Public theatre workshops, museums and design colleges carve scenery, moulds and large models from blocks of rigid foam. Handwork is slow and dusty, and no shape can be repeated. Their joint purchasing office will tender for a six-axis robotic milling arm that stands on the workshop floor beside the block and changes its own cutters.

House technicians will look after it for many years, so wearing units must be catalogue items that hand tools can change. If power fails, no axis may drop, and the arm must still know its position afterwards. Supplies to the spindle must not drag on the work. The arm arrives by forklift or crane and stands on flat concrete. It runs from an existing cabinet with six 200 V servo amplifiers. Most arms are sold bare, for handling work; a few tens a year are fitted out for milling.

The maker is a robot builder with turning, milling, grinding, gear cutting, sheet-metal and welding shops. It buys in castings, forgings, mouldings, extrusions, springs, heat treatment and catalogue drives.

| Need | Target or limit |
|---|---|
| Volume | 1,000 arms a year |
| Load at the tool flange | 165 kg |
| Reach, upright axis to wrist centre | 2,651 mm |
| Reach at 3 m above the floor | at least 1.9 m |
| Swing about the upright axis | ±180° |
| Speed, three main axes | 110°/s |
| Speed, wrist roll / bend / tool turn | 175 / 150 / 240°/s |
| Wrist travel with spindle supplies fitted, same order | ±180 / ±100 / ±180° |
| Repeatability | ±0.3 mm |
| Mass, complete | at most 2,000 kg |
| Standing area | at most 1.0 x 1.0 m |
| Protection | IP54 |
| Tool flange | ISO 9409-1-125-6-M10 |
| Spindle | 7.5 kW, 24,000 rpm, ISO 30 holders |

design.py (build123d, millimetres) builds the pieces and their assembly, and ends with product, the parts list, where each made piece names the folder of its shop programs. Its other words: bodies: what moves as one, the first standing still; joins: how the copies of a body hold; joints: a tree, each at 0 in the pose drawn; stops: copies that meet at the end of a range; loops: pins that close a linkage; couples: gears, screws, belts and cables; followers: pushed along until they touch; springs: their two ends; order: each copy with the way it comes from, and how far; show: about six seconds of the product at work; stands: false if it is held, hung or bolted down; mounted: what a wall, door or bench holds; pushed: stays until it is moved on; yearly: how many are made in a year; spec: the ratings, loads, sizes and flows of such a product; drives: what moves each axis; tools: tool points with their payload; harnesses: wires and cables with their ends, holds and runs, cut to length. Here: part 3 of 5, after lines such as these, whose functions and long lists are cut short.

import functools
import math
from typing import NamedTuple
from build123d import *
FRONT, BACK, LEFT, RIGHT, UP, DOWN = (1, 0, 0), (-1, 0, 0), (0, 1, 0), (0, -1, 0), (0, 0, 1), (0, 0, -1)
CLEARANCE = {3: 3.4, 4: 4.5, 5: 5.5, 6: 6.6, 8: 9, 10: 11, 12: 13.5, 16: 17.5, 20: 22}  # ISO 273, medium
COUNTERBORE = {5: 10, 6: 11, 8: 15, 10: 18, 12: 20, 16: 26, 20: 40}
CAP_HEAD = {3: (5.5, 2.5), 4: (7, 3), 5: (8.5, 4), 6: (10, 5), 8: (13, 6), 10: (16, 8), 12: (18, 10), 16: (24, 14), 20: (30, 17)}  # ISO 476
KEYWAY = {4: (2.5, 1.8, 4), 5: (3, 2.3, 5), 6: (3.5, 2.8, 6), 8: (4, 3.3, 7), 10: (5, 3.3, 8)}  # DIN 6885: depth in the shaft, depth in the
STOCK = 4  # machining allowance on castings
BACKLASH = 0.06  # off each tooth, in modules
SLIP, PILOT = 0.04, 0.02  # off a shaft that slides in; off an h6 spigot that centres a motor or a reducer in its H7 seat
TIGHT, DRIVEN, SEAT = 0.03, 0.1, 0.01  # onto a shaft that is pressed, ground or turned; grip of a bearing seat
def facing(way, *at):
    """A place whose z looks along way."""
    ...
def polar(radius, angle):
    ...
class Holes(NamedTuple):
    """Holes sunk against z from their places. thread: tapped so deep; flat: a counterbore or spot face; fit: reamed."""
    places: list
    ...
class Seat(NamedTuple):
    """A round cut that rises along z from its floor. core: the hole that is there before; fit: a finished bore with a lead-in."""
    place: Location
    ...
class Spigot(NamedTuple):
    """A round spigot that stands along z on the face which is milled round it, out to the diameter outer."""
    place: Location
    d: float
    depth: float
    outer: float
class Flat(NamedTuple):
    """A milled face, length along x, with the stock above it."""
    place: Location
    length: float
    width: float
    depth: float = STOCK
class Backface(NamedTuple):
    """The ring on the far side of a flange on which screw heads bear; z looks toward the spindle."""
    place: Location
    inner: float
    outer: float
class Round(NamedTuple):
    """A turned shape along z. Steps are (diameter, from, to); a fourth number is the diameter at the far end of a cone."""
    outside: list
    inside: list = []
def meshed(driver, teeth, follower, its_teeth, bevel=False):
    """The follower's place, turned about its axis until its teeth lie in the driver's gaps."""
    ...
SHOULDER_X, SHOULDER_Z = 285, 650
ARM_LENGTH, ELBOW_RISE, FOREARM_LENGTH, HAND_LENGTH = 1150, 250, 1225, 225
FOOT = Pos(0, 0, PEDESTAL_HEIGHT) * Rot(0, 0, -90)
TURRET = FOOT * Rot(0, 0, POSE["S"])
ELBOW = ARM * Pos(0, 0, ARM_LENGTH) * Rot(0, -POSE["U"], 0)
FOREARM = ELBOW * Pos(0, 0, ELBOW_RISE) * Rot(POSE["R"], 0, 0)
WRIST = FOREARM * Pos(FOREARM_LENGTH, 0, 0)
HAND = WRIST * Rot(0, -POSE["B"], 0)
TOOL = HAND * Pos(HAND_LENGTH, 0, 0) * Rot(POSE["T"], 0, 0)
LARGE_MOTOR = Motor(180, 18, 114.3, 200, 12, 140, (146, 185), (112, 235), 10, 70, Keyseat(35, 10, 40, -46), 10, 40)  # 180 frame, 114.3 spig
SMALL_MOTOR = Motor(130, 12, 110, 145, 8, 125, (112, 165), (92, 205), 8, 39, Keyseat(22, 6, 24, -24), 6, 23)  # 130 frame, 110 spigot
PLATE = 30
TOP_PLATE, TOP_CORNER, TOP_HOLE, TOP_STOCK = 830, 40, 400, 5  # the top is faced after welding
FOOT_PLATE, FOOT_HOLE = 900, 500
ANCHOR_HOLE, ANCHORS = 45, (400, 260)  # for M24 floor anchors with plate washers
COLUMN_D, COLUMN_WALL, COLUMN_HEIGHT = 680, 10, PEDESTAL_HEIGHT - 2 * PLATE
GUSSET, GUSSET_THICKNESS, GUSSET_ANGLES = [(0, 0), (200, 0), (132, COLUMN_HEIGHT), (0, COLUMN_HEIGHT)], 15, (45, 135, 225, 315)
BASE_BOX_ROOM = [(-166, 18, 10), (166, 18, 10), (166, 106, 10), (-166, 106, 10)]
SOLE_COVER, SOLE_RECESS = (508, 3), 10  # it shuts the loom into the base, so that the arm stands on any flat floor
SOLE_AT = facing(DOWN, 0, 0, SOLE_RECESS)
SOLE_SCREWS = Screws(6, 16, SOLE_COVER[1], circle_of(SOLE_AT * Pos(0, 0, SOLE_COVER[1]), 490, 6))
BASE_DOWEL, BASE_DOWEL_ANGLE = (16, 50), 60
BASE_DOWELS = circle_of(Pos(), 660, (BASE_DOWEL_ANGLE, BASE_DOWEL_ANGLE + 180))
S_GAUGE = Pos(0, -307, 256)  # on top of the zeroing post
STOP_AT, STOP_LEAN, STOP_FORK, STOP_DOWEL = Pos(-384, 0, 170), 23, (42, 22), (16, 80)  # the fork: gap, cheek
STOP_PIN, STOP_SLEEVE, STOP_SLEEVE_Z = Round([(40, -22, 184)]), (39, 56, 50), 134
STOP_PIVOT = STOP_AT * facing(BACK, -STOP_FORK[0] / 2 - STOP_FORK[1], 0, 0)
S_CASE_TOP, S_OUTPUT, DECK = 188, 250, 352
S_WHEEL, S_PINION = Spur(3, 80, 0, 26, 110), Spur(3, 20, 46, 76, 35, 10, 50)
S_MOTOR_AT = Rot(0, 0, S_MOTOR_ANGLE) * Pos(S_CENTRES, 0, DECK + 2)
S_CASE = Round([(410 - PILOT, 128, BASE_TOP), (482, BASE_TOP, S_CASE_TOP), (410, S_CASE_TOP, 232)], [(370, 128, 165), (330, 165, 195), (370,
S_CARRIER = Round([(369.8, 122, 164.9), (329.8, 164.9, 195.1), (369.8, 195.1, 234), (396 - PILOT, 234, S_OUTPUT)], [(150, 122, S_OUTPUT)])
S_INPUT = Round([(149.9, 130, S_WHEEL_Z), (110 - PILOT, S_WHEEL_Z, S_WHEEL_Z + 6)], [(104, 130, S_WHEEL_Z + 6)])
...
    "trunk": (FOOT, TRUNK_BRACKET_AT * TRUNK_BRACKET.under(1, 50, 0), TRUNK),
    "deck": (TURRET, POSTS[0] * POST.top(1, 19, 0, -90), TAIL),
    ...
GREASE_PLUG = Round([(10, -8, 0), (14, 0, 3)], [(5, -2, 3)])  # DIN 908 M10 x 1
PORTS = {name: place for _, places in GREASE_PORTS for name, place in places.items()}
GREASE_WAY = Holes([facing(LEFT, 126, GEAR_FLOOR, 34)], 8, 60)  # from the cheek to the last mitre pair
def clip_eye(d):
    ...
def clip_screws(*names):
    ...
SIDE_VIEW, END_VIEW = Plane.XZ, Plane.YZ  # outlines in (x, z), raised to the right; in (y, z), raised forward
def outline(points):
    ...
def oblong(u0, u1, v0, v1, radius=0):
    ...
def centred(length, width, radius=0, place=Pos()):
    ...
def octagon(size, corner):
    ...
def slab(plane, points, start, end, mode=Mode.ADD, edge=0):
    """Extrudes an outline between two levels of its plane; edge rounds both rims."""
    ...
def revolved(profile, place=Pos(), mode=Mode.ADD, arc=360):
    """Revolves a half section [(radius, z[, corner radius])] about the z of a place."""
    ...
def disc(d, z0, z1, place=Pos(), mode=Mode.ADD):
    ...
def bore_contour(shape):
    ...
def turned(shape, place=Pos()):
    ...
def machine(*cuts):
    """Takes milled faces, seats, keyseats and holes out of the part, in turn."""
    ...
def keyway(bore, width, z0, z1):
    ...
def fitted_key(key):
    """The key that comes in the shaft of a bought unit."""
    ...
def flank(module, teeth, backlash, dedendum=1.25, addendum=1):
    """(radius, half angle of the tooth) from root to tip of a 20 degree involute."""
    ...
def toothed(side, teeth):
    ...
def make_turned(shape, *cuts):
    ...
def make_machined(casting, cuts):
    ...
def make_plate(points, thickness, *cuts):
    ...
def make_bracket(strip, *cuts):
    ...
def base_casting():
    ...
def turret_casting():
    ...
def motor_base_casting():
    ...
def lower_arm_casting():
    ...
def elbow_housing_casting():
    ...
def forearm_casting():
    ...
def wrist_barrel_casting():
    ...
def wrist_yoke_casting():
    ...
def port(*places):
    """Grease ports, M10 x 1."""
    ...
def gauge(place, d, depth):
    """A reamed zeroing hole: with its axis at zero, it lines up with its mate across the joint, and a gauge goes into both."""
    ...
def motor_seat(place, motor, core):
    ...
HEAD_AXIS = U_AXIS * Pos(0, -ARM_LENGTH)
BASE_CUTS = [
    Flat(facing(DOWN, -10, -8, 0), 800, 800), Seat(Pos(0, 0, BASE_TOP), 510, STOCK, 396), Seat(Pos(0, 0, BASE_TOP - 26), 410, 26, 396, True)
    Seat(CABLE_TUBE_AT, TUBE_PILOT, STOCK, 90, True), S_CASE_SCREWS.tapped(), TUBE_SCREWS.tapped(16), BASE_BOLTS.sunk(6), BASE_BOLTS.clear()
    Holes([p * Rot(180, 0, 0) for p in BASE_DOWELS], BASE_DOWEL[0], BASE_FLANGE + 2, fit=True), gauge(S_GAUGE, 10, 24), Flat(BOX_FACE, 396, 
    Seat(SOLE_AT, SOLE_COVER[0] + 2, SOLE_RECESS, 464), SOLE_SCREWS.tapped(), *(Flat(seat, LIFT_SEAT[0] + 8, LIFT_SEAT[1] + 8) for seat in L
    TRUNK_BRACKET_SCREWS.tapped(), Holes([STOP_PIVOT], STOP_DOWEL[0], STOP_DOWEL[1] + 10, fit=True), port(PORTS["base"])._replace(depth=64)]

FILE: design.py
TURRET_CUTS = [
    Seat(facing(DOWN, 0, 0, S_OUTPUT), 386, STOCK, 322), Seat(facing(DOWN, 0, 0, S_OUTPUT), 396, 14, 384, True), S_OUTPUT_SCREWS.clear_from_behind(),
    Flat(S_MOTOR_AT, 190, 190), motor_seat(S_MOTOR_AT, LARGE_MOTOR, 78), Seat(S_SEAL_AT, S_SEAL[1], 14, 108, True), Seat(facing(DOWN, 0, 0, STANDPIPE_FOOT + 1), STANDPIPE_SEAT, 34, 44, True),
    S_OUTPUT_SCREWS.sunk(1), MAIN_MOTOR_SCREWS["S"].tapped(), POST_SCREWS.tapped(), SHOULDER_BRACKET_SCREWS.tapped(), port(PORTS["turret"])._replace(depth=34),
    TRACK_BOLTS.tapped()._replace(thread=34, depth=42), gauge(S_GAUGE * Pos(0, 0, 66), 10, 26), gauge(facing(LEFT, SHOULDER_X + L_GAUGE[0], 42, SHOULDER_Z + L_GAUGE[1]), 10, 37),
    Seat(L_AXIS * Pos(0, 0, L_COVER), 512, STOCK, 384), Seat(L_AXIS * Pos(0, 0, L_COVER - 2 * COVER_SPIGOT[1]), COVER_SPIGOT[0], 2 * COVER_SPIGOT[1], 384, True),
    Seat(L_AXIS * Pos(0, 0, L_SEAT), 380, STOCK, 316), Seat(L_AXIS * Pos(0, 0, L_SEAT - 16), 320, 16, 308, True), L_CASE_SCREWS.tapped(), COVER_SCREWS.tapped(40), Holes([COVER_DOWEL], 10, 16, fit=True),
    *(Seat(t, 104, STOCK) for t in TRUNNIONS), *(Seat(t * Pos(0, 0, -38), 50, 38, 40, True) for t in TRUNNIONS), TRUNNION_SCREWS.tapped(), clip_screws("cradle").tapped()]
MOTOR_BASE_CUTS = [
    Seat(facing(DOWN, 0, 0, L_COVER - COVER_SPIGOT[1]), 412, STOCK, 372), Spigot(facing(DOWN, 0, 0, L_COVER), COVER_SPIGOT[0] - PILOT, COVER_SPIGOT[1], 520),
    COVER_SCREWS.seen_from(L_AXIS).clear_from_behind(), Holes([L_AXIS.inverse() * COVER_DOWEL * Rot(180, 0, 0)], 10, 10, fit=True),
    Seat(Pos(0, 0, L_MOTOR_Y), 270, STOCK, 100), motor_seat(Pos(0, 0, L_MOTOR_Y), LARGE_MOTOR, 104), COVER_SCREWS.seen_from(L_AXIS).sunk(3),
    MAIN_MOTOR_SCREWS["L"].seen_from(L_AXIS).tapped(20), port(*(L_AXIS.inverse() * PORTS[k] for k in ("motor base", "motor base drain")))]
ARM_CUTS = [
    Seat(U_AXIS * Pos(0, 0, L_OUTPUT), 2 * FOOT_R + 8, STOCK, 70), Seat(U_AXIS * Pos(0, 0, L_OUTPUT - 7), 120, 7, 70, True), Seat(U_AXIS * Pos(0, 0, FOOT_FLOOR - 1), 80, 32, 70, True),
    Seat(HEAD_AXIS * Pos(0, 0, U_OUTPUT), 2 * HEAD_R + 8, STOCK), Seat(HEAD_AXIS * Pos(0, 0, U_OUTPUT - 7), 100, 7, fit=True),
    L_OUTPUT_SCREWS.clear_from_behind(), U_OUTPUT_SCREWS.clear_from_behind(), L_OUTPUT_SCREWS.sunk(4), U_OUTPUT_SCREWS.sunk(20),
    Seat(STAY_AT, 90, 14, 70), Seat(STAY_AT * Pos(0, 0, -24), 81, 24, 70), Seat(CRANK_AT, 128, STOCK), *CRANK_BORE, CRANK_SCREWS.tapped(),
    *(Flat(facing(RIGHT, x + 28, ARM_OUT - 2, z), 66, length + 10) for x, z, length in ARM_PADS), ARM_BRACKET_SCREWS.tapped(18), BUFFER_SCREWS.tapped(),
    port(PORTS["arm foot"])._replace(depth=40), port(PORTS["arm head"]), gauge(facing(LEFT, L_GAUGE[0], LUG_FACE, L_GAUGE[1]), 10, 16),
    gauge(Pos(0, U_OUTPUT - 14, ARM_LENGTH + HEAD_R), 8, 12)]
ELBOW_CUTS = [
    Seat(facing(RIGHT, 0, U_SEAT, 0), 344, STOCK, 260), Seat(facing(RIGHT, 0, U_SEAT + 18, 0), 276, 18, 264, True), U_CASE_SCREWS.tapped(),
    Seat(facing(RIGHT, 0, U_MOTOR_Y + 1, 0), LARGE_MOTOR.spigot, 23, 104, True),  # in one clamping with the reducer's seat
    Seat(U_MOTOR_AT, 236, STOCK, 100), MAIN_MOTOR_SCREWS["U"].tapped(22), port(PORTS["elbow barrel"]), port(PORTS["elbow drain"])._replace(depth=32),
    Flat(facing(RIGHT, 242, -136, 182), 82, 112), ELBOW_BRACKET_SCREWS.tapped(), Flat(facing(LEFT, 242, 136, 182), 82, 112), CHANNEL_SCREWS.tapped(),
    Seat(R_AXIS * Pos(0, 0, R_SEAT), 260, STOCK, 170), Seat(R_AXIS * Pos(0, 0, R_SEAT - 31), 184, 31, 172, True), R_CASE_SCREWS.tapped(),
    Flat(facing(BACK, GEAR_FACE, 0, ELBOW_RISE + 50), 272, 146), Flat(facing(BACK, GEAR_FACE, 0, ELBOW_RISE - 78), 124, 136), PLATE_SCREWS.tapped(),
    Holes([p * Rot(180, 0, 0) for p in PLATE_DOWELS], 6, 10, fit=True)]
ELBOW_TOP_HOLES = [clip_screws("crown").tapped(), port(PORTS["elbow"])._replace(depth=44), gauge(Pos(0, U_SEAT + 11, 168), 8, 10), gauge(Pos(R_SEAT - 11, 0, ELBOW_RISE + 126), 6, 10)]
FOREARM_CUTS = [
    *(c for place, face, d, depth in FOREARM_PILOTS for c in (Seat(place, face + 8, STOCK + 1, d - 14), Seat(place * Pos(0, 0, -depth), d, depth, d - 10, True))),
    Backface(facing(DOWN, 0, 0, R_OUTPUT + FOREARM_SCREWS.grip), 178, 240), FOREARM_SCREWS.seen_from(ALONG_X).clear_from_behind(), WRIST_SCREWS.seen_from(Pos(-FOREARM_LENGTH, 0, 0) * ALONG_X).tapped(),
    gauge(facing(LEFT, 0, 120, R_OUTPUT + 8), 6, 10)]
BARREL_CUTS = [
    *(Seat(facing(way, 0, way[1] * BARREL_HALF, 0), 2 * BARREL_R + 8, STOCK, 60) for way in (RIGHT, LEFT)),
    Seat(B_AXIS * Pos(0, 0, BARREL_HALF - 12), 72, 12, 64, True), Seat(CROSS_AXES[0] * Pos(0, 0, CHEEK_BEARING_Y), 72 - SEAT, BARREL_HALF - CHEEK_BEARING_Y, 64, True),
    B_OUTPUT_HOLES, gauge(facing(LEFT, B_GAUGE_X, 50, 0), 8, 10), Seat(NECK * Pos(0, 0, NECK_LENGTH), 188, STOCK, 50),
    Seat(NECK * Pos(0, 0, 195), 68 + SEAT, NECK_LENGTH - 195, 54, True), Seat(NECK * Pos(0, 0, 104.5), 62 + SEAT, 90.5, 54, True),  # the retainer clamps the neck bearing, and the front one floats
    WRIST_SCREWS.clear_from_behind(), RETAINER_SCREWS.tapped(), Backface(NECK * Pos(0, 0, NECK_LENGTH - WRIST_SCREWS.grip), 130, 180), port(PORTS["wrist"], PORTS["wrist drain"])]

YOKE_CUTS = [
    Seat(B_AXIS * Pos(0, 0, DRUM_OUT), 2 * DRUM_R + 10, STOCK, 176), Seat(B_AXIS * Pos(0, 0, B_SEAT + STOCK), 190, DRUM_OUT - B_SEAT, 178), Seat(B_AXIS * Pos(0, 0, B_SEAT), 190, STOCK, 140),
    Seat(B_AXIS * Pos(0, 0, B_SEAT - 18), 152, 18, 140, True), B_CASE_SCREWS.tapped(), DRUM_SCREWS.tapped(),
    Flat(facing(LEFT, 38, CHEEK_OUT, 0), 280, 220), Flat(facing(LEFT, CROSS_CENTRES / 2, GEAR_FLOOR, 0), CROSS_CENTRES + 80, 80),
    *(Seat(a * Pos(0, 0, y), 50, GEAR_FLOOR - y, fit=True) for a, y in zip(CROSS_AXES, (CHEEK_IN - 1, 8))), CARTRIDGE_SCREWS.tapped(), CHEEK_SCREWS.tapped(), GREASE_WAY,
    gauge(facing(LEFT, B_GAUGE_X, CHEEK_OUT, 0), 8, CHEEK_OUT - CHEEK_IN + 2), Seat(ALONG_X * Pos(0, 0, T_SEAT), 196, STOCK, 118), Seat(ALONG_X * Pos(0, 0, 136), 132, T_SEAT - 136, 116, True), T_CASE_SCREWS.tapped()]
YOKE_NOSE_HOLES = [port(PORTS["nose"])._replace(depth=59), gauge(Pos(T_SEAT - 12, 0, 88), 6, 10)]
PINION_HOLES = Holes([PLATE_AT.inverse() * m for m in WRIST_MOTOR_AT.values()], 88, MOTOR_PLATE, flat=True)
MOTOR_PLATE_CUTS = [
    *(motor_seat(PLATE_AT.inverse() * m, SMALL_MOTOR, PINION_HOLES.d - 2) for m in WRIST_MOTOR_AT.values()),
    WRIST_MOTOR_SCREWS.seen_from(PLATE_AT).tapped(MOTOR_PLATE), PLATE_SCREWS.seen_from(PLATE_AT).sunk(7), PLATE_SCREWS.seen_from(PLATE_AT).clear(),
    Seat(Pos(0, 0, MOTOR_PLATE - 5), 21 + SEAT, 5, fit=True), Seat(Pos(0, 0, MOTOR_PLATE - 7), 18, 2),  # the plate slides over the T shaft's tail bearing
    Holes([PLATE_AT.inverse() * p for p in PLATE_DOWELS], 6, 8, fit=True)]
TOP_PLATE_CUTS = [BASE_BOLTS.seen_from(Pos(0, 0, -PLATE)).tapped(PLATE), Holes([p * Pos(0, 0, PLATE) for p in BASE_DOWELS], BASE_DOWEL[0], PLATE + 2, fit=True),
                  clip_screws("pedestal").seen_from(Pos(0, 0, -PLATE)).tapped()]
STOP_PIN_HOLE = Holes([facing(FRONT, STOP_PIN.outside[0][0] / 2, 0, 0)], STOP_DOWEL[0] + 0.25, STOP_PIN.outside[0][0] + 1)
FOOT_PLATE_HOLES = Holes([Rot(0, 0, a) * Pos(ANCHORS[0], s * ANCHORS[1], PLATE) for a in (0, 90, 180, 270) for s in (-1, 1)], ANCHOR_HOLE, PLATE, flat=True)
PANEL_CUTS = [PANEL_SCREWS.seen_from(PANEL_AT).clear(), EARTH_SCREW.clear(), POWER_SOCKET.screws().tapped(), SIGNAL_SOCKET.screws().tapped(), HATCH_SCREWS.tapped()]
PANEL_WINDOWS = [centred(*POWER_SOCKET.window, 3, POWER_SOCKET.place), centred(*SIGNAL_SOCKET.window[::-1], 3, SIGNAL_SOCKET.place), centred(*HATCH_WINDOW, 3, HATCH_AT)]
PANEL_OUTLINE, HATCH_OUTLINE = centred(*PANEL[:2], 8), centred(*HATCH[:2], 8)
HATCH_CUTS = [screws.seen_from(HATCH_AT).clear() for screws in (HATCH_SCREWS, STANDOFF_SCREWS)]
PANEL_GASKET = PANEL_OUTLINE, [(y, z - BOX_FACE.position.Z, r) for y, z, r in BASE_BOX_ROOM], PANEL_CUTS[0]  # outline, window, holes
HATCH_GASKET = HATCH_OUTLINE, centred(*HATCH_WINDOW, 3), HATCH_CUTS[0]
RING_FACES, RING_BORE = [facing(way, 0, way[1] * RING_HALF, CAN_RING_WIDTH / 2) for way in (RIGHT, LEFT)], TRUNNION_BUSH[2] - BUSH_FLANGE[1] + 1
RING_CUTS = [Seat(Pos(), CAN_SEAT, CAN_RING_WIDTH, CAN_SEAT - 8, True), *(Flat(face, 100, CAN_RING_WIDTH + 10) for face in RING_FACES),
             *(Seat(face * Pos(0, 0, -RING_BORE), TRUNNION_BUSH[1], RING_BORE, fit=True) for face in RING_FACES)]
EYE_CUTS = [Seat(Pos(0, 0, 0), EYE_BUSH[1], EYE_WIDTH, fit=True), Holes([facing(BACK, -EYE_NECK, 0, EYE_WIDTH / 2)], ROD_THREAD[0], 46, 38, pitch=2)]
ROLL_FLANGE_CUTS = [ROLL_FLANGE_SCREWS.seen_from(ALONG_X).sunk(9), ROLL_FLANGE_SCREWS.seen_from(ALONG_X).clear(), FOREARM_SCREWS.seen_from(ALONG_X).tapped(15)]
FLANGE_CUTS = [FLANGE_SCREWS.seen_from(ALONG_X).clear(), MOUNT_SCREWS.seen_from(ALONG_X).tapped(25), Holes([ALONG_X.inverse() * MOUNT_DOWEL], 10, 12, fit=True),
               gauge(facing(LEFT, 0, 80, -14), 6, 8)]
MOUNT_CUTS = [
    *(c for s in [MOUNT_SCREWS.seen_from(ALONG_X)] for c in (s.sunk(11), s.clear())), Holes([ALONG_X.inverse() * MOUNT_DOWEL * Rot(180, 0, 0)], 10, 14, fit=True),
    RAIL_SCREWS.seen_from(ALONG_X).tapped(), COLLAR_SCREWS.seen_from(ALONG_X).tapped(), Holes([ALONG_X.inverse() * p for p in SPINDLE_DOWELS], 10, 15, fit=True),
    Seat(facing(DOWN, 0, 0, 9), 84, 9, fit=True)]
RAIL_CUTS = [c for s in [RAIL_SCREWS._replace(places=RAIL_SCREWS.places[4:]).seen_from(RAILS[0])] for c in (s.sunk(16), s.clear())]
COLLAR_CUTS = [COLLAR_SCREWS.seen_from(COLLAR_AT).sunk(7), COLLAR_SCREWS.seen_from(COLLAR_AT).clear(), SHOE_SCREWS.seen_from(COLLAR_AT).tapped(COLLAR_THICKNESS)]
DRUM_COVER_CUTS = [DRUM_SCREWS.seen_from(B_AXIS).sunk(6), DRUM_SCREWS.seen_from(B_AXIS).clear(), port(B_AXIS.inverse() * PORTS["drum"])]
CHEEK_COVER_CUTS = [CHEEK_SCREWS.seen_from(CHEEK_COVER_AT).clear(), port(CHEEK_COVER_AT.inverse() * PORTS["cheek"]), Holes([Pos(B_GAUGE_X, 0, CHEEK_COVER)], CLEARANCE[8], CHEEK_COVER + 1)]
CARTRIDGE_CUTS = [CARTRIDGE_SCREWS._replace(places=CARTRIDGE_SCREWS.places[:4]).seen_from(CROSS_AXES[0]).clear(), JACKING_SCREWS.tapped()]
SHIM_HOLES = CARTRIDGE_CUTS[0]._replace(places=[Pos(0, 0, -GEAR_FLOOR) * p for p in CARTRIDGE_CUTS[0].places])
PIN_CAP_CUTS = [c for s in (CRANK_SCREWS.seen_from(CRANK_AT), PIN_SCREWS.seen_from(CRANK_AT)) for c in (s.sunk(PIN_CAP[1] - s.grip), s.clear())]
CRANK_PIN_HOLES = PIN_SCREWS.seen_from(CRANK_AT).tapped()
CAP_CUTS = [CAP_SCREWS.seen_from(CAP_AT).clear(), port(*(CAP_AT.inverse() * p for p in (CAN_VENT, PORTS["can"])))]
GLAND_PLATE_CUTS = [GLAND_PLATE_SCREWS.clear(), Holes([Pos(GLAND_X, 0, GLAND_PLATE_THICKNESS)], GLAND_THREAD + 0.5, GLAND_PLATE_THICKNESS, flat=True)]


def bracket_cuts(place, screws, count, *clips):
    """Clearance holes for the screws at its foot, and a tapped hole for each clip."""
    return [screws._replace(places=screws.places[count]).seen_from(place).clear(), clip_screws(*clips).seen_from(place).tapped(screws.grip)]


POST_CUTS = bracket_cuts(POSTS[0], POST_SCREWS, slice(2), "deck")
TRUNK_BRACKET_CUTS = bracket_cuts(TRUNK_BRACKET_AT, TRUNK_BRACKET_SCREWS, slice(2), "trunk")
SHOULDER_BRACKET_CUTS = bracket_cuts(SHOULDER_BRACKET_AT, SHOULDER_BRACKET_SCREWS, slice(2), "shoulder")
LOWER_BRACKET_CUTS = bracket_cuts(LOWER_BRACKET_AT, ARM_BRACKET_SCREWS, slice(2), "arm low", "hose low")
UPPER_BRACKET_CUTS = bracket_cuts(UPPER_BRACKET_AT, ARM_BRACKET_SCREWS, slice(2, 4), "arm high", "hose high")
ELBOW_BRACKET_CUTS = bracket_cuts(ELBOW_BRACKET_AT, ELBOW_BRACKET_SCREWS, slice(4), "elbow", "hose elbow", "boom", "hose boom", "tail")
CHANNEL_CUTS = bracket_cuts(CHANNEL_AT, CHANNEL_SCREWS, slice(4), "channel", "mouth")


# ---------------------------------------------------------------- made pieces
def make_top_plate():
    return make_plate(octagon(TOP_PLATE, TOP_CORNER), PLATE, Seat(Pos(), TOP_HOLE, PLATE), *TOP_PLATE_CUTS)


def make_foot_plate():
    return make_plate(octagon(FOOT_PLATE, TOP_CORNER), PLATE, Seat(Pos(), FOOT_HOLE, PLATE), FOOT_PLATE_HOLES)


def make_column():
    return make_tube(COLUMN_D - 2 * COLUMN_WALL, COLUMN_D, COLUMN_HEIGHT)


def make_gusset():
    return make_plate(GUSSET, GUSSET_THICKNESS)


def make_base():
    return make_machined(base_casting(), BASE_CUTS)


def make_turret():
    return make_machined(turret_casting(), TURRET_CUTS)


def make_motor_base():
    return make_machined(motor_base_casting(), MOTOR_BASE_CUTS)


def make_lower_arm():
    return make_machined(lower_arm_casting(), ARM_CUTS)


def make_elbow_housing():
    return make_machined(elbow_housing_casting(), ELBOW_CUTS + ELBOW_TOP_HOLES)


def make_forearm():
    return make_machined(forearm_casting(), FOREARM_CUTS)


def make_wrist_barrel():
    return make_machined(wrist_barrel_casting(), BARREL_CUTS)


def make_wrist_yoke():
    return make_machined(wrist_yoke_casting(), YOKE_CUTS + YOKE_NOSE_HOLES)


def make_connector_plate():
    with BuildPart() as plate:
        slab(Plane.XY, PANEL_OUTLINE, 0, PANEL[2])
        for window in PANEL_WINDOWS:
            slab(Plane.XY, window, 0, PANEL[2], Mode.SUBTRACT)
        machine(*PANEL_CUTS)
    return plate.part


def make_battery_cover():
    return make_plate(HATCH_OUTLINE, HATCH[2], *HATCH_CUTS)


def make_gasket(points, window, holes):
    with BuildPart() as gasket:
        slab(Plane.XY, points, 0, GASKET)
        slab(Plane.XY, window, 0, GASKET, Mode.SUBTRACT)
        machine(holes)
    return gasket.part


def make_panel_gasket():
    return make_gasket(*PANEL_GASKET)


def make_cover_gasket():
    return make_gasket(*HATCH_GASKET)


def make_sole_cover():
    return make_machined(make_tube(0, *SOLE_COVER), [SOLE_SCREWS.seen_from(SOLE_AT).clear()])


def make_standpipe():
    return make_turned(STANDPIPE)


def make_stop_pin():
    return make_turned(STOP_PIN, STOP_PIN_HOLE)


def make_battery_board():
    with BuildPart() as board:
        with BuildSketch():
            Rectangle(*BOARD[:2])
            with Locations(*BOARD_HOLES):
                Circle(1.6, mode=Mode.SUBTRACT)
            with Locations(*[(x, row + y) for row in CELL_ROWS for x, y in HOLDER_RIVETS]):
                Circle(1.3, mode=Mode.SUBTRACT)
        extrude(amount=BOARD[2])
    return board.part


def make_cable_tube():
    return make_turned(CABLE_TUBE)


def make_tube_flange():
    return make_turned(TUBE_FLANGE, TUBE_SCREWS.seen_from(CABLE_TUBE_AT).clear())


def make_gear(gear, *cuts):
    with BuildPart() as wheel:
        extrude(Plane.XY.offset(gear.z0) * toothed(flank(gear.module, gear.teeth, BACKLASH * gear.module), gear.teeth), gear.z1 - gear.z0, dir=UP)
        if gear.hub:
            disc(gear.hub, 0, gear.z0)
        revolved([(0, 0), *bore_contour(gear.blank()), (0, gear.z1)], mode=Mode.SUBTRACT)
        if gear.key:
            keyway(gear.bore, gear.key, 0, gear.z1)
        machine(*cuts)
    return wheel.part


def make_s_wheel():
    return make_gear(S_WHEEL, S_WHEEL_SCREWS.seen_from(S_WHEEL_AT).clear())


def make_s_pinion():
    return make_gear(S_PINION)


def make_r_wheel():
    return make_gear(WHEELS["R"])


def make_b_wheel():
    return make_gear(WHEELS["B"])


def make_t_wheel():
    return make_gear(WHEELS["T"])


def make_r_pinion():
    return make_gear(PINIONS["R"])


def make_b_pinion():
    return make_gear(PINIONS["B"])


def make_t_pinion():
    return make_gear(PINIONS["T"])


def make_cross_gear():
    return make_gear(CROSS_GEAR, CROSS_GEAR_HOLES)


def make_balancer_can():
    return make_turned(CAN_TUBE, CAP_SCREWS.tapped())


def make_can_head():
    return make_turned(CAN_HEAD)


def make_can_cap():
    return make_machined(make_tube(0, CAN_D, CAN_CAP), CAP_CUTS)


def make_trunnion_ring():
    return make_plate(CAN_RING, CAN_RING_WIDTH, *RING_CUTS)


def make_trunnion_pin():
    return make_turned(TRUNNION_PIN, TRUNNION_PIN_HOLES)


def make_balancer_rod():
    return make_turned(ROD, PISTON_SCREW.tapped())


def make_rod_eye():
    return make_plate(EYE_OUTLINE, EYE_WIDTH, *EYE_CUTS)


def make_piston():
    with BuildPart() as piston:
        turned(PISTON)
        revolved(oblong(GUIDE_RING[0] / 2, CAN_BORE / 2, GUIDE_RING_Z, GUIDE_RING_Z + GUIDE_RING[2] + 0.2), mode=Mode.SUBTRACT)
    return piston.part


def make_crank_pin():
    return make_turned(CRANK_PIN, CRANK_PIN_HOLES)


def make_pin_cap():
    return make_machined(make_tube(0, *PIN_CAP), PIN_CAP_CUTS)


def make_foot_stay():
    return make_turned(STAY)


def make_roll_flange():
    return make_turned(ROLL_FLANGE, *ROLL_FLANGE_CUTS)


def make_motor_plate():
    return make_plate(PLATE_OUTLINE, MOTOR_PLATE, PINION_HOLES, *MOTOR_PLATE_CUTS)


def spline_span(shape, spline):
    """From the neck to the end of the shaft."""
    return next(step[2] for step in shape.outside[::-1] if step[0] < spline.bore()), shape.outside[-1][2]


def make_splined(shape, spline, key):
    start, end = spline_span(shape, spline)
    with BuildPart() as shaft:
        turned(shape)
        machine(key)
        with BuildSketch(Plane.XY.offset(start)):
            Circle(spline.major())
            add(toothed(spline.flank(), spline.teeth), mode=Mode.SUBTRACT)
        extrude(amount=end - start, mode=Mode.SUBTRACT)
    return shaft.part


def make_b_tube():
    return make_splined(B_TUBE, B_SPLINE, B_TUBE_KEY)


def make_t_shaft():
    return make_splined(T_SHAFT, T_SPLINE, T_SHAFT_KEY)


def make_b_stub():
    with BuildPart() as stub:
        add(make_splined(B_STUB, B_SPLINE, LARGE_MITRE_KEY))
        disc(CIRCLIP[1], CIRCLIP_Z, CIRCLIP_Z + CIRCLIP[2] + 0.1, mode=Mode.SUBTRACT)
    return stub.part


def make_t_stub():
    return make_splined(T_STUB, T_SPLINE, SMALL_MITRE_KEY)


def make_coupling(shape, spline):
    _, start, end = shape.outside[0]
    with BuildPart() as sleeve:
        turned(shape)
        extrude(Plane.XY.offset(start) * toothed(spline.flank(hub=True), spline.teeth), end - start, dir=UP, mode=Mode.SUBTRACT)
    return sleeve.part


def make_b_coupling():
    return make_coupling(B_COUPLING, B_SPLINE)


def make_t_coupling():
    return make_coupling(T_COUPLING, T_SPLINE)

def make_bearing_retainer():
    return make_turned(RETAINER, RETAINER_SCREWS.seen_from(NECK).clear())


def make_cartridge():
    return make_turned(CARTRIDGE, *CARTRIDGE_CUTS)


def make_cartridge_shim():
    return make_machined(make_tube(*CARTRIDGE_SHIM), [SHIM_HOLES])


def make_cross_spacer():
    return make_turned(CROSS_SPACER)


def make_cross_shaft():
    with BuildPart() as shaft:
        turned(CROSS_SHAFT)
        revolved(oblong(NUT_RELIEF[0] / 2, GEAR_NUT[1] / 2, *NUT_RELIEF[1:]), mode=Mode.SUBTRACT)
        machine(*CROSS_SHAFT_KEYS)
    return shaft.part


def make_drum_cover():
    return make_turned(DRUM_COVER, *DRUM_COVER_CUTS)


def make_cheek_cover():
    return make_plate(YOKE_CHEEK, CHEEK_COVER, *CHEEK_COVER_CUTS)


def make_tool_flange():
    return make_turned(TOOL_FLANGE, *FLANGE_CUTS)


def make_centring_ring():
    return make_turned(CENTRING_RING)


def make_spindle_plate():
    return make_plate(oblong(-MOUNT[0] / 2, MOUNT[0] / 2, *MOUNT_SPAN, 3), MOUNT[1], *MOUNT_CUTS)


def make_clamp_rail():
    return make_plate(RAIL, RAIL_LENGTH, *RAIL_CUTS)


def make_nose_collar():
    return make_plate(COLLAR, COLLAR_THICKNESS, *COLLAR_CUTS)


def make_gland_plate():
    return make_plate(GLAND_PLATE, GLAND_PLATE_THICKNESS, *GLAND_PLATE_CUTS)


def make_clip_post():
    return make_bracket(POST, *POST_CUTS)


def make_trunk_bracket():
    return make_bracket(TRUNK_BRACKET, *TRUNK_BRACKET_CUTS)


def make_shoulder_bracket():
    return make_bracket(SHOULDER_BRACKET, *SHOULDER_BRACKET_CUTS)


def make_lower_bracket():
    return make_bracket(LOWER_BRACKET, *LOWER_BRACKET_CUTS)


def make_upper_bracket():
    return make_bracket(UPPER_BRACKET, *UPPER_BRACKET_CUTS)


def make_elbow_bracket():
    return make_bracket(ELBOW_BRACKET, *ELBOW_BRACKET_CUTS)


def make_hose_channel():
    return make_bracket(CHANNEL, *CHANNEL_CUTS)


def make_spring(coil):
    return make_tube(coil.outside - 2 * coil.wire, coil.outside, coil.fitted)


def make_outer_spring():
    return make_spring(OUTER_SPRING)


def make_inner_spring():
    return make_spring(INNER_SPRING)


# ---------------------------------------------------------------- bought pieces
@functools.cache
def make_tube(bore, outside, length):
    with BuildPart() as tube:
        with BuildSketch():
            Circle(outside / 2)
            if bore:
                Circle(bore / 2, mode=Mode.SUBTRACT)
        extrude(amount=length)
    return tube.part


def make_diamond_pin(d, pressed, free):
    """The second of two locators. Its lands bear across x; along x, toward the first, it is relieved, so that their distance may be out by 0.1."""
    with BuildPart() as pin:
        turned(Round([(d + 2 * SEAT, -pressed, 0), (d - PILOT, 0, free)]))
        with BuildSketch():
            Circle(d)
            Polygon((0.35 * d, 0), (0, 0.58 * d), (-0.35 * d, 0), (0, -0.58 * d), mode=Mode.SUBTRACT)
        extrude(amount=free, mode=Mode.SUBTRACT)
    return pin.part


@functools.cache
def make_cap_screw(size, length):
    head, key = CAP_HEAD[size]
    with BuildPart() as screw:
        revolved([(0, -length), (size / 2 - 0.5, -length), (size / 2, 0.5 - length), (size / 2, 0), (head / 2, 0), (head / 2, 0.9 * size), (0.44 * head, size), (0, size)])
        with BuildSketch(Plane.XY.offset(size)):
            RegularPolygon(key / 2, 6, major_radius=False)
        extrude(amount=-0.55 * size, mode=Mode.SUBTRACT)
    return screw.part


@functools.cache
def make_hex_bolt(size, length):
    with BuildPart() as bolt:
        disc(size, -length, 0)
        with BuildSketch():
            RegularPolygon(0.75 * size, 6, major_radius=False)
        extrude(amount=0.625 * size)
    return bolt.part


@functools.cache
def make_key(width, length):
    with BuildPart() as key:
        with BuildSketch():
            SlotOverall(length, width)
        extrude(amount=KEYWAY[width][2])
    return key.part


@functools.cache
def make_gear_nut():
    thread, outside, height = GEAR_NUT
    with BuildPart() as nut:
        revolved([(thread / 2, 0), (outside / 2 - 2, 0), (outside / 2, 1.2), (outside / 2, height), (thread / 2, height)])
        with BuildSketch():
            with PolarLocations(outside / 2, 4):
                Rectangle(4, 4)
        extrude(amount=height, mode=Mode.SUBTRACT)
    return nut.part


@functools.cache
def make_trunnion_bush():
    (bore, outside, length), (flange, thickness) = TRUNNION_BUSH, BUSH_FLANGE
    with BuildPart() as bush:
        disc(outside, thickness - length, 0)
        disc(flange, 0, thickness)
        disc(bore, thickness - length, thickness, mode=Mode.SUBTRACT)
    return bush.part


def make_circlip(bore, groove, thickness):
    with BuildPart() as clip:
        with BuildSketch():
            Circle(groove / 2)
            Circle(bore / 2, mode=Mode.SUBTRACT)
            with Locations((bore / 2 - 0.4, -3.6), (bore / 2 - 0.4, 3.6)):
                Circle(2.2)
                Circle(1, mode=Mode.SUBTRACT)
            Rectangle(groove, 2.6, align=(Align.MIN, Align.CENTER), mode=Mode.SUBTRACT)
        extrude(amount=thickness)
    return clip.part


def make_seal(shaft, outside, width, under=0, over=0, dust=False):
    """A DIN 3760 lip seal, its spring toward the grease at +z. under: how far its track lies under size; over: its grip in a bore that turns; dust: it has a second lip."""
    shaft, outside = shaft - under, outside + over
    ring = [(0.93, 0), (1, 0.1), (1, 0.9), (0.93, 1), (0.76, 1), (0.72, 0.95), (0.72, 0.28)]
    lip = [(0.3, 0.28), (0.25, 0.42), (0.3, 0.56), (0.3, 0.76), (0.36, 0.8), (0.36, 0.88), (0.3, 0.95), (0.23, 0.95), (0, 0.72), (0.205, 0.28), *[(0, 0.06), (0, 0.02), (0.2, 0.1)] * dust, (0.22, 0)]
    with BuildPart() as seal:
        with BuildSketch(Plane.XZ):
            add(outline([*(((shaft + a * (outside - shaft)) / 2, b * width) for a, b in ring), *((shaft / 2 + a * width, b * width) for a, b in lip)]))
            with Locations((shaft / 2 + 0.34 * width, 0.66 * width)):
                Circle(0.07 * width)
        revolve(axis=Axis.Z)
    return seal.part


@functools.cache
def make_ring(name, inner):
    """One ring of a ball bearing; the balls are drawn as a bead on the inner one."""
    bore, outside, width = BEARINGS[name]
    race = bore / 2 + (outside - bore) / 6 + (0 if inner else 0.03)
    crown, rim = race + (outside - bore) / 6, (bore if inner else outside) / 2
    with BuildPart() as ring:
        revolved([(rim, 0), (race, 0), (race, 0.25 * width), (crown, 0.4 * width), (crown, 0.6 * width), (race, 0.75 * width), (race, width), (rim, width)])
    return ring.part


@functools.cache
def make_mitre(size):
    """A stock mitre gear with its apex at the origin and its hub toward +z."""
    teeth, face, bore, key, hub, front, back = size
    cone = MITRE_MODULE * teeth / math.sqrt(2)
    toe, root = 1 - face / cone, -1.2 * MITRE_MODULE
    side = [(r * math.cos(math.radians(a)) - cone, r * math.sin(math.radians(a))) for r, a in flank(MITRE_MODULE, teeth * math.sqrt(2), 0.12)]
    side[0] = (side[0][0] - 0.4, side[0][1])

    def spot(height, part=1.0):
        return part * (cone + height) / math.sqrt(2), part * (cone - height) / math.sqrt(2)

    def section(part):
        return Wire.make_polygon([(spot(h, part)[0], part * w, spot(h, part)[1]) for h, w in [*side, *((h, -w) for h, w in side[::-1])]])
    with BuildPart() as gear:
        heel, nose, recess = spot(root), spot(root, toe), bore / 2 + 3.5
        revolved([(bore / 2, front), (recess, front), (recess, nose[1]), nose, heel, (hub / 2, heel[1] + 2), (hub / 2, back), (bore / 2, back)])
        tooth = Solid.make_loft([section(toe + 0.01), section(0.99)], ruled=True)
        add([Rot(0, 0, k * 360 / teeth) * tooth for k in range(teeth)])
        keyway(bore, key, 0, back)
    return gear.part


def socket(place, d, insert):
    """A round connector shell that ends at its place."""
    disc(d, -22, 0, place)
    disc(insert, -2, 0, place, Mode.SUBTRACT)


@functools.cache
def make_stator(motor):
    half, shaft = motor.square / 2, motor.key.shaft
    with BuildPart() as stator:
        slab(Plane.XY, oblong(-half, half, -half, half, half / 6), 0, motor.flange)
        disc(motor.spigot - PILOT, -4, 0)
        slab(Plane.XY, octagon(motor.square - 4, 0.3 * motor.square), motor.flange, motor.stator)
        for z in (motor.flange + 14, motor.stator - 34):  # the seams between end shields and stack
            with BuildSketch(Plane.XY.offset(z)):
                Rectangle(motor.square, motor.square)
                add(outline(octagon(motor.square - 7, 0.3 * motor.square)), mode=Mode.SUBTRACT)
            extrude(amount=1.5, mode=Mode.SUBTRACT)
        if motor is LARGE_MOTOR:  # the flat cover along its back
            slab(Plane.XY, oblong(2 - half, half - 2, half - 8, half + 4, 2), motor.flange + 22, motor.stator)
        box = motor.plug / 2 + 4.5
        slab(Plane(motor.power()), oblong(-box, box, -box, box + 8, 5), -46, -16)
        socket(motor.power(), motor.plug + 3, motor.plug - 1)
        disc(0.56 * motor.square + 1, 22, motor.stator - 22, mode=Mode.SUBTRACT)
        disc(shaft + 8.06, -4, motor.stator, mode=Mode.SUBTRACT)
        machine(Holes(motor.screws(Pos()), CLEARANCE[motor.screw], motor.flange + 1))
    return stator.part


@functools.cache
def make_rotor(motor):
    shaft = motor.key.shaft
    with BuildPart() as rotor:
        turned(Round([(shaft, -motor.tip, -motor.shoulder), (shaft + 8, -motor.shoulder, 22.1), (0.56 * motor.square, 22.1, motor.stator - 22.1), (shaft + 8, motor.stator - 22.1, motor.stator + 8),
                      (motor.brake[0] - 36, motor.stator + 8, motor.stator + 14), (shaft - 8, motor.stator + 14, motor.brake[1] + 10), (50, motor.brake[1] + 10, motor.brake[1] + 12)]))
        fitted_key(motor.key)
        disc(motor.end_screw, -motor.tip, 22 - motor.tip, mode=Mode.SUBTRACT)
    return rotor.part


@functools.cache
def make_brake(motor):
    d, end = motor.brake
    return make_turned(Round([(d, motor.stator, end - 8), (d, end - 8, end, d - 12)], [(d - 32, motor.stator, motor.stator + 14.3), (motor.key.shaft, motor.stator + 14.3, end)]))


@functools.cache
def make_encoder(motor):
    d, end = motor.encoder
    with BuildPart() as encoder:
        revolved([(0, motor.brake[1]), (d / 2, motor.brake[1]), (d / 2 - 1, end, 14), (0, end)])
        socket(motor.signal(), 19, 16)
        disc(d - 30, motor.brake[1], motor.brake[1] + 16, mode=Mode.SUBTRACT)
    return encoder.part


@functools.cache
def make_buffer():
    with BuildPart() as block:
        slab(Plane.XY, centred(*BUFFER[:2], 4), BUFFER_PLATE, BUFFER_PLATE + BUFFER[2])
        fillet(block.edges().group_by(Axis.Z)[-1], 3)
    return block.part


@functools.cache
def make_buffer_plate():
    (length, width, _), screws = BUFFER, BUFFER_SCREWS._replace(places=BUFFER_SCREWS.places[:2]).seen_from(BUFFERS[0])
    return make_plate(oblong(-length / 2, length / 2 + BUFFER_EAR, -width / 2, width / 2, 4), BUFFER_PLATE, screws.clear())


def make_reducer_part(shape, axis, clear=(), tapped=(), key=None, sunk=0, grease=None):
    with BuildPart() as part:
        turned(shape)
        for screws in clear:
            machine(screws.seen_from(axis).clear(0)._replace(flat=True), *([screws.seen_from(axis).sunk(sunk)] if sunk else []))
        for screws in tapped:
            machine(bought_thread(screws, axis))
        if key:
            fitted_key(key)
        if grease:
            disc(10, -grease[1], 0, axis.inverse() * PORTS[grease[0]], Mode.SUBTRACT)
    return part.part


def bought_thread(screws, axis):
    holes = screws.seen_from(axis).tapped()
    return Holes(holes.places, holes.d, holes.thread, flat=True, pitch=holes.pitch)


def make_b_reducer_case():
    """Its end wall carries the input's outer bearing, and has holes through which the output screws go in."""
    ways_in = [p * Pos(0, 0, 15) for p in B_OUTPUT_SCREWS.seen_from(WRIST.inverse() * HAND * B_AXIS).places]
    return make_machined(make_reducer_part(B_CASE, B_AXIS, [B_CASE_SCREWS], grease=("drum", 12)), [Holes(ways_in, COUNTERBORE[10], 4, flat=True)])


def make_r_reducer_input():
    _, groove, thickness = TUBE_CIRCLIP
    with BuildPart() as shaft:
        add(make_reducer_part(R_INPUT, Pos(), key=R_INPUT_KEY))
        disc(groove, TUBE_BEARING_X - thickness - 0.15, TUBE_BEARING_X, mode=Mode.SUBTRACT)
    return shaft.part


def make_input_gear():
    with BuildPart() as gear:
        turned(MAIN_INPUT)
        keyway(LARGE_MOTOR.key.shaft, LARGE_MOTOR.key.width, -LARGE_MOTOR.tip, -LARGE_MOTOR.shoulder)
    return gear.part


def make_spindle_body():
    half = SPINDLE_SQUARE / 2
    with BuildPart() as body:
        slab(Plane.XY, octagon(SPINDLE_SQUARE, SPINDLE_CORNER), *SPINDLE_BODY)
        slab(Plane.XY, oblong(-half, SPINDLE_FOOT[1] - half, -SPINDLE_FOOT[0], SPINDLE_FOOT[0]), *SPINDLE_FOOT[2:])
        disc(71, SPINDLE_BODY[0], 100.1, mode=Mode.SUBTRACT)
        disc(40.06, 100, SPINDLE_BODY[1], mode=Mode.SUBTRACT)
        machine(Holes([SPINDLE_AT.inverse() * p * Rot(180, 0, 0) for p in SPINDLE_DOWELS], 10, 11, fit=True))
        with BuildSketch(Plane.XY.offset(SPINDLE_BODY[0])):  # cooling air ducts
            with PolarLocations(71, 4, 45):
                with GridLocations(0, 13, 1, 3):
                    Rectangle(8, 10)
        extrude(amount=SPINDLE_BODY[1] - SPINDLE_BODY[0], mode=Mode.SUBTRACT)
        for angle, y in ((0, -26), (0, 26), (90, -24), (-90, 24)):  # air outlets round the nose
            slab(Plane(Rot(0, 0, angle)), oblong(half - 7, half, y - 12, y + 12), SPINDLE_BODY[0], SPINDLE_BODY[0] + 9, Mode.SUBTRACT)
        machine(Holes([facing(way, -5, way[1] * half, z) for way in (LEFT, RIGHT) for z in (60, 82)], 6, 3, flat=True))  # set screws
        nipple = Rot(0, 0, -45) * facing(FRONT, (SPINDLE_SQUARE - SPINDLE_CORNER) / math.sqrt(2), -6, -70)  # for the nose's sealing air
        disc(11, 0, 6, nipple)
        disc(6, 2, 6, nipple, Mode.SUBTRACT)
    return body.part


def sunk_heads(places, size):
    """The heads of a bought unit's own cap screws, flush in their counterbores."""
    head, key = CAP_HEAD[size]
    for place in places:
        revolved(oblong(head / 2, head / 2 + 0.4, -size, 0), place, Mode.SUBTRACT)
        slab(Plane(place), [polar(key / math.sqrt(3), a) for a in range(0, 360, 60)], -size / 2, 0, Mode.SUBTRACT)


def make_spindle_nose():
    with BuildPart() as nose:
        turned(SPINDLE_NOSE)
        sunk_heads(NOSE_SCREWS, 4)
    return nose.part


def make_spindle_cowl():
    """The fan cowl with the tool release cylinder inside it."""
    with BuildPart() as cowl:
        slab(Plane.XY, octagon(SPINDLE_SQUARE - 6, SPINDLE_CORNER), SPINDLE_BODY[1], SPINDLE_BODY[1] + 3)
        slab(Plane.XY, octagon(SPINDLE_SQUARE - 1, SPINDLE_CORNER), SPINDLE_BODY[1] + 3, SPINDLE_REAR)
        slab(Plane.XY, oblong(44, 80, -80, 80), 162, 240, Mode.SUBTRACT)
        disc(112, 162, 240)
        for angle in (-45, 45):
            for y in (-11, 0, 11):
                slab(Plane(Rot(0, 0, angle)), oblong(68, 90, y - 3, y + 3), 248, SPINDLE_REAR - 8, Mode.SUBTRACT)
        disc(96, SPINDLE_BODY[1], 280, mode=Mode.SUBTRACT)
        machine(bought_thread(GLAND_PLATE_SCREWS, Pos(0, 0, -SPINDLE_REAR)))
    return cowl.part


def make_spindle_terminals():
    half = SPINDLE_SQUARE / 2
    with BuildPart() as boxes:
        for z0, z1, width, height in SPINDLE_BOXES:
            top = half + height
            slab(END_VIEW, oblong(-width, width, z0, z1, 4), half, top - BOX_LID)
            slab(END_VIEW, oblong(1 - width, width - 1, z0 + 1, z1 - 1, 3), half, top)  # the seam under its lid
            slab(END_VIEW, oblong(-width, width, z0, z1, 4), top - BOX_LID + 1, top, edge=1)
            sunk_heads([facing(FRONT, top, s * (width - 7), z) for s in (-1, 1) for z in (z0 + 7, z1 - 7)], 4)
        slab(Plane.XY, oblong(half, half + 22, -30, 30), 0, 40)
        z0, z1, width, height = SPINDLE_AIR_BLOCK
        slab(Plane.XY, oblong(half, half + height, -width, width, 2), z0, z1)
        for shell in SPINDLE_SOCKETS:
            socket(*shell)
    return boxes.part


def make_gland():
    with BuildPart() as gland:
        revolved([(0, -16), (GLAND_THREAD / 2, -16), (GLAND_THREAD / 2, 0), (30, 0), (30, 16), (33, 18), (33, 52, 6), (27, 60), (27, 66), (29, 68), (29, 74), (26, 76), (26, 82), (28, 84), (28, 90), (24, 94), (0, 94)])
        with BuildSketch():
            RegularPolygon(36, 6, rotation=30)
        extrude(amount=10)
        disc(CONDUIT, -16, 94, mode=Mode.SUBTRACT)
    return gland.part


def make_trunk_gland():
    """Drawn tightened, with its seal closed on the loom."""
    with BuildPart() as gland:
        revolved([(0, -10), (GLAND_THREAD / 2, -10), (GLAND_THREAD / 2, 11), (26.4, 11), (26.4, 39, 8), (0, 39)])
        for z0, z1 in ((0, 9.4), (10.4, 25)):  # body and dome nut
            with BuildSketch(Plane.XY.offset(z0)):
                RegularPolygon(27.5, 6, major_radius=False, rotation=30)
            extrude(amount=z1 - z0)
        disc(TRUNK, -10, 39, mode=Mode.SUBTRACT)
        disc(36, -10, 20, mode=Mode.SUBTRACT)
    return gland.part


def make_gland_nut():
    with BuildPart() as nut:
        with BuildSketch():
            RegularPolygon(34, 6)
            Circle(GLAND_THREAD / 2, mode=Mode.SUBTRACT)
        extrude(amount=7)
    return nut.part


@functools.cache
def make_nut():
    with BuildPart() as nut:
        with BuildSketch():
            RegularPolygon(5, 6, major_radius=False)
            Circle(EARTH_SCREW.size / 2, mode=Mode.SUBTRACT)
        extrude(amount=NUT_HEIGHT)
    return nut.part


def make_bulkhead_socket(size):
    length, width = size.window
    with BuildPart() as housing:
        slab(Plane.XY, centred(*size.flange, 4), 0, 4)
        slab(Plane.XY, centred(length + 7, width + 7, 5), 4, 29)
        slab(Plane.XY, centred(length, width, 3), 18, 29, Mode.SUBTRACT)
        slab(Plane.XY, centred(length - 2, width - 2, 3), -8, 0)
        machine(size.screws().seen_from(size.place).clear())
    return housing.part


@functools.cache
def make_clip(d):
    """A rubber-lined P-clip: its screw at the origin, the bundle along x."""
    with BuildPart() as clip:
        slab(Plane.XY, oblong(-8, 8, -8, d / 2 + CLIP_REACH, 3), 0, CLIP_BAND)
        disc(d + 2 * CLIP_BAND, -10, 10, clip_eye(d) * Pos(0, 0.1))
        disc(d, -11, 11, clip_eye(d) * Pos(0, 0.1), Mode.SUBTRACT)
        disc(CLEARANCE[6], 0, CLIP_BAND, mode=Mode.SUBTRACT)
    return clip.part


def screwed(frame, screws):
    return [frame * p * make_cap_screw(screws.size, screws.length) for p in screws.places]


def keyed(shaft, key):
    return shaft * key.place() * make_key(key.width, key.length)


def clipped(d):
    return [frame * place * make_clip(d) for frame, place, size in CLIPS.values() if size == d]


# ---------------------------------------------------------------- where the gears stand, tooth in gap
S_WHEEL_PLACE = TURRET * S_WHEEL_AT
S_PINION_PLACE = meshed(S_WHEEL_PLACE, S_WHEEL.teeth, TURRET * S_MOTOR_AT * Pos(0, 0, -LARGE_MOTOR.shoulder), S_PINION.teeth) * Rot(180, 0, 0)
SHAFTS = FOREARM * ALONG_X
WHEEL_PLACE = {k: SHAFTS * Pos(0, 0, x) for k, x in GEAR_PLANE.items()}
PINION_PLACE = {k: meshed(WHEEL_PLACE[k], WHEELS[k].teeth, ELBOW * m * Pos(0, 0, -SMALL_MOTOR.shoulder) * Rot(180, 0, 0), PINIONS[k].teeth) for k, m in WRIST_MOTOR_AT.items()}
MOTOR_PLACE = {"S": TURRET * S_MOTOR_AT, "L": TURRET * L_MOTOR_AT, "U": ELBOW * U_MOTOR_AT, **{k: ELBOW * WRIST_MOTOR_AT[k] for k in "RBT"}}
ROTOR_PLACE = {**MOTOR_PLACE, "S": S_PINION_PLACE * Rot(180, 0, 0) * Pos(0, 0, LARGE_MOTOR.shoulder), **{k: p * Rot(180, 0, 0) * Pos(0, 0, SMALL_MOTOR.shoulder) for k, p in PINION_PLACE.items()}}
STUBS = WRIST * NECK
B_INPUT_PLACE = meshed(STUBS, LARGE_MITRE[0], WRIST * B_AXIS, LARGE_MITRE[0], True)
FIRST_CROSS = meshed(STUBS, SMALL_MITRE[0], HAND * CROSS_AXES[0], SMALL_MITRE[0], True)
SECOND_CROSS = meshed(FIRST_CROSS, CROSS_GEAR.teeth, HAND * CROSS_AXES[1], CROSS_GEAR.teeth)
CROSSES = [FIRST_CROSS, SECOND_CROSS]
T_INPUT_PLACE = meshed(SECOND_CROSS, SMALL_MITRE[0], HAND * ALONG_X * Pos(0, 0, CROSS_CENTRES), SMALL_MITRE[0], True)
FRONT_BEARING, NECK_BEARING = (STUBS * Pos(0, 0, z) for z in (108, 195))
CROSS_BEARINGS = [c * Pos(0, 0, z) for c in CROSSES for z in (33, 77)]
CHEEK_BEARING, TUBE_BEARING = WRIST * CROSS_AXES[0] * Pos(0, 0, CHEEK_BEARING_Y), SHAFTS * Pos(0, 0, TUBE_BEARING_X)
EYE_PLACE = EYE * Location(Plane((0, -EYE_WIDTH / 2, 0), x_dir=UP, z_dir=LEFT))
PANEL_PLACE, SPINDLE = FOOT * PANEL_AT, TOOL * SPINDLE_AT
STOP = FOOT * STOP_AT * Rot(-STOP_LEAN, 0, 0)

if __name__ == "__main__":
    gusset, post, rail, pin = make_gusset(), make_clip_post(), make_clamp_rail(), make_trunnion_pin()
    cartridge, cross_shaft, cross_gear, input_gear, plug = make_cartridge(), make_cross_shaft(), make_cross_gear(), make_input_gear(), make_turned(GREASE_PLUG)
    cartridge_shim, cross_spacer = make_cartridge_shim(), make_cross_spacer()
    assembly = Compound(children=[
        Pos(0, 0, 0) * make_foot_plate(),  # Foot plate-1
        Pos(0, 0, PLATE) * make_column(),  # Column-1
        *[Rot(0, 0, a) * Pos(COLUMN_D / 2, GUSSET_THICKNESS / 2, PLATE) * Rot(90, 0, 0) * gusset for a in GUSSET_ANGLES],  # Gusset
        FOOT * Pos(0, 0, -PLATE) * make_top_plate(),  # Top plate-1
        FOOT * BASE_DOWELS[0] * Pos(0, 0, -PLATE) * make_tube(0, *BASE_DOWEL),  # Base dowel-1
        FOOT * BASE_DOWELS[1] * Rot(0, 0, BASE_DOWEL_ANGLE) * make_diamond_pin(BASE_DOWEL[0], PLATE, BASE_DOWEL[1] - PLATE),  # Base diamond pin-1
        FOOT * make_base(),  # Base-1
        FOOT * SOLE_AT * make_sole_cover(),  # Sole cover-1
        *screwed(FOOT, SOLE_SCREWS),  # Sole screw
        STOP * make_stop_pin(),  # Stop pin-1
        STOP * Pos(0, 0, STOP_SLEEVE_Z) * make_tube(*STOP_SLEEVE),  # Stop sleeve-1
        FOOT * STOP_PIVOT * Pos(0, 0, -STOP_DOWEL[1] - 3) * make_tube(0, *STOP_DOWEL),  # Stop dowel-1
        *[FOOT * p * make_hex_bolt(BASE_BOLTS.size, BASE_BOLTS.length) for p in BASE_BOLTS.places],  # Base bolt
        FOOT * CABLE_TUBE_AT * make_cable_tube(),  # Cable tube-1
        FOOT * CABLE_TUBE_AT * make_tube_flange(),  # Tube flange-1
        *screwed(FOOT, TUBE_SCREWS),  # Tube screw
        FOOT * BOX_FACE * make_panel_gasket(),  # Panel gasket-1
        PANEL_PLACE * make_connector_plate(),  # Connector plate-1
        *screwed(FOOT, PANEL_SCREWS),  # Panel screw
        PANEL_PLACE * POWER_SOCKET.place * make_bulkhead_socket(POWER_SOCKET),  # Power socket-1

        PANEL_PLACE * SIGNAL_SOCKET.place * make_bulkhead_socket(SIGNAL_SOCKET),  # Signal socket-1
        *screwed(PANEL_PLACE, EARTH_SCREW),  # Earth screw
        *[PANEL_PLACE * p * make_tube(*LOCK_WASHER) for p in EARTH_WASHERS],  # Earth lock washer
        *[PANEL_PLACE * p * make_nut() for p in EARTH_NUTS],  # Earth nut
        PANEL_PLACE * HATCH_AT * Pos(0, 0, -GASKET_SQUEEZED) * make_cover_gasket(),  # Cover gasket-1
        PANEL_PLACE * HATCH_AT * make_battery_cover(),  # Battery cover-1
        *screwed(PANEL_PLACE, HATCH_SCREWS),  # Battery cover screw
        *screwed(PANEL_PLACE, POWER_SOCKET.screws()),  # Power socket screw
        *screwed(PANEL_PLACE, SIGNAL_SOCKET.screws()),  # Signal socket screw
        PANEL_PLACE * BOARD_AT * make_battery_board(),  # Battery board-1
        *[PANEL_PLACE * BOARD_AT * p * Pos(0, 0, -STANDOFF) * make_tube(3, 5.5, STANDOFF) for p in BOARD_HOLES],  # Standoff
        *screwed(PANEL_PLACE, BOARD_SCREWS),  # Board screw
        *screwed(PANEL_PLACE, STANDOFF_SCREWS),  # Standoff screw
        FOOT * make_reducer_part(S_CASE, Pos(), [S_CASE_SCREWS]),  # S reducer case-1
        TURRET * make_reducer_part(S_CARRIER, Pos(), tapped=[S_OUTPUT_SCREWS]),  # S reducer carrier-1
        TURRET * make_reducer_part(S_INPUT, Pos(), tapped=[S_WHEEL_SCREWS]),  # S reducer input-1
        *screwed(FOOT, S_CASE_SCREWS),  # S case screw
        S_WHEEL_PLACE * make_s_wheel(),  # S wheel-1
        *screwed(TURRET, S_WHEEL_SCREWS),  # S wheel screw
        TURRET * make_turret(),  # Turret-1
        *screwed(TURRET, S_OUTPUT_SCREWS),  # S output screw
        TURRET * S_SEAL_AT * make_seal(*S_SEAL),  # Turret seal-1
        TURRET * make_standpipe(),  # Standpipe-1
        TURRET * TRUNK_GLAND_AT * make_trunk_gland(),  # Trunk gland-1
        *[TURRET * p * make_hex_bolt(TRACK_BOLTS.size, TRACK_BOLTS.length) for p in TRACK_BOLTS.places],  # Track bolt
        *[MOTOR_PLACE[k] * make_stator(LARGE_MOTOR) for k in "SLU"],  # Main stator
        *[ROTOR_PLACE[k] * make_rotor(LARGE_MOTOR) for k in "SLU"],  # Main rotor
        *[MOTOR_PLACE[k] * make_brake(LARGE_MOTOR) for k in "SLU"],  # Main brake
        *[MOTOR_PLACE[k] * make_encoder(LARGE_MOTOR) for k in "SLU"],  # Main encoder
        S_PINION_PLACE * make_s_pinion(),  # S pinion-1
        S_PINION_PLACE * Pos(0, 0, S_PINION.z1) * make_tube(*LARGE_WASHER),  # S pinion washer-1
        S_PINION_PLACE * Pos(0, 0, S_PINION.z1 + LARGE_WASHER[2]) * make_cap_screw(10, 35),  # S pinion screw-1
        TURRET * L_AXIS * make_reducer_part(L_CASE, L_AXIS, [L_CASE_SCREWS]),  # L reducer case-1
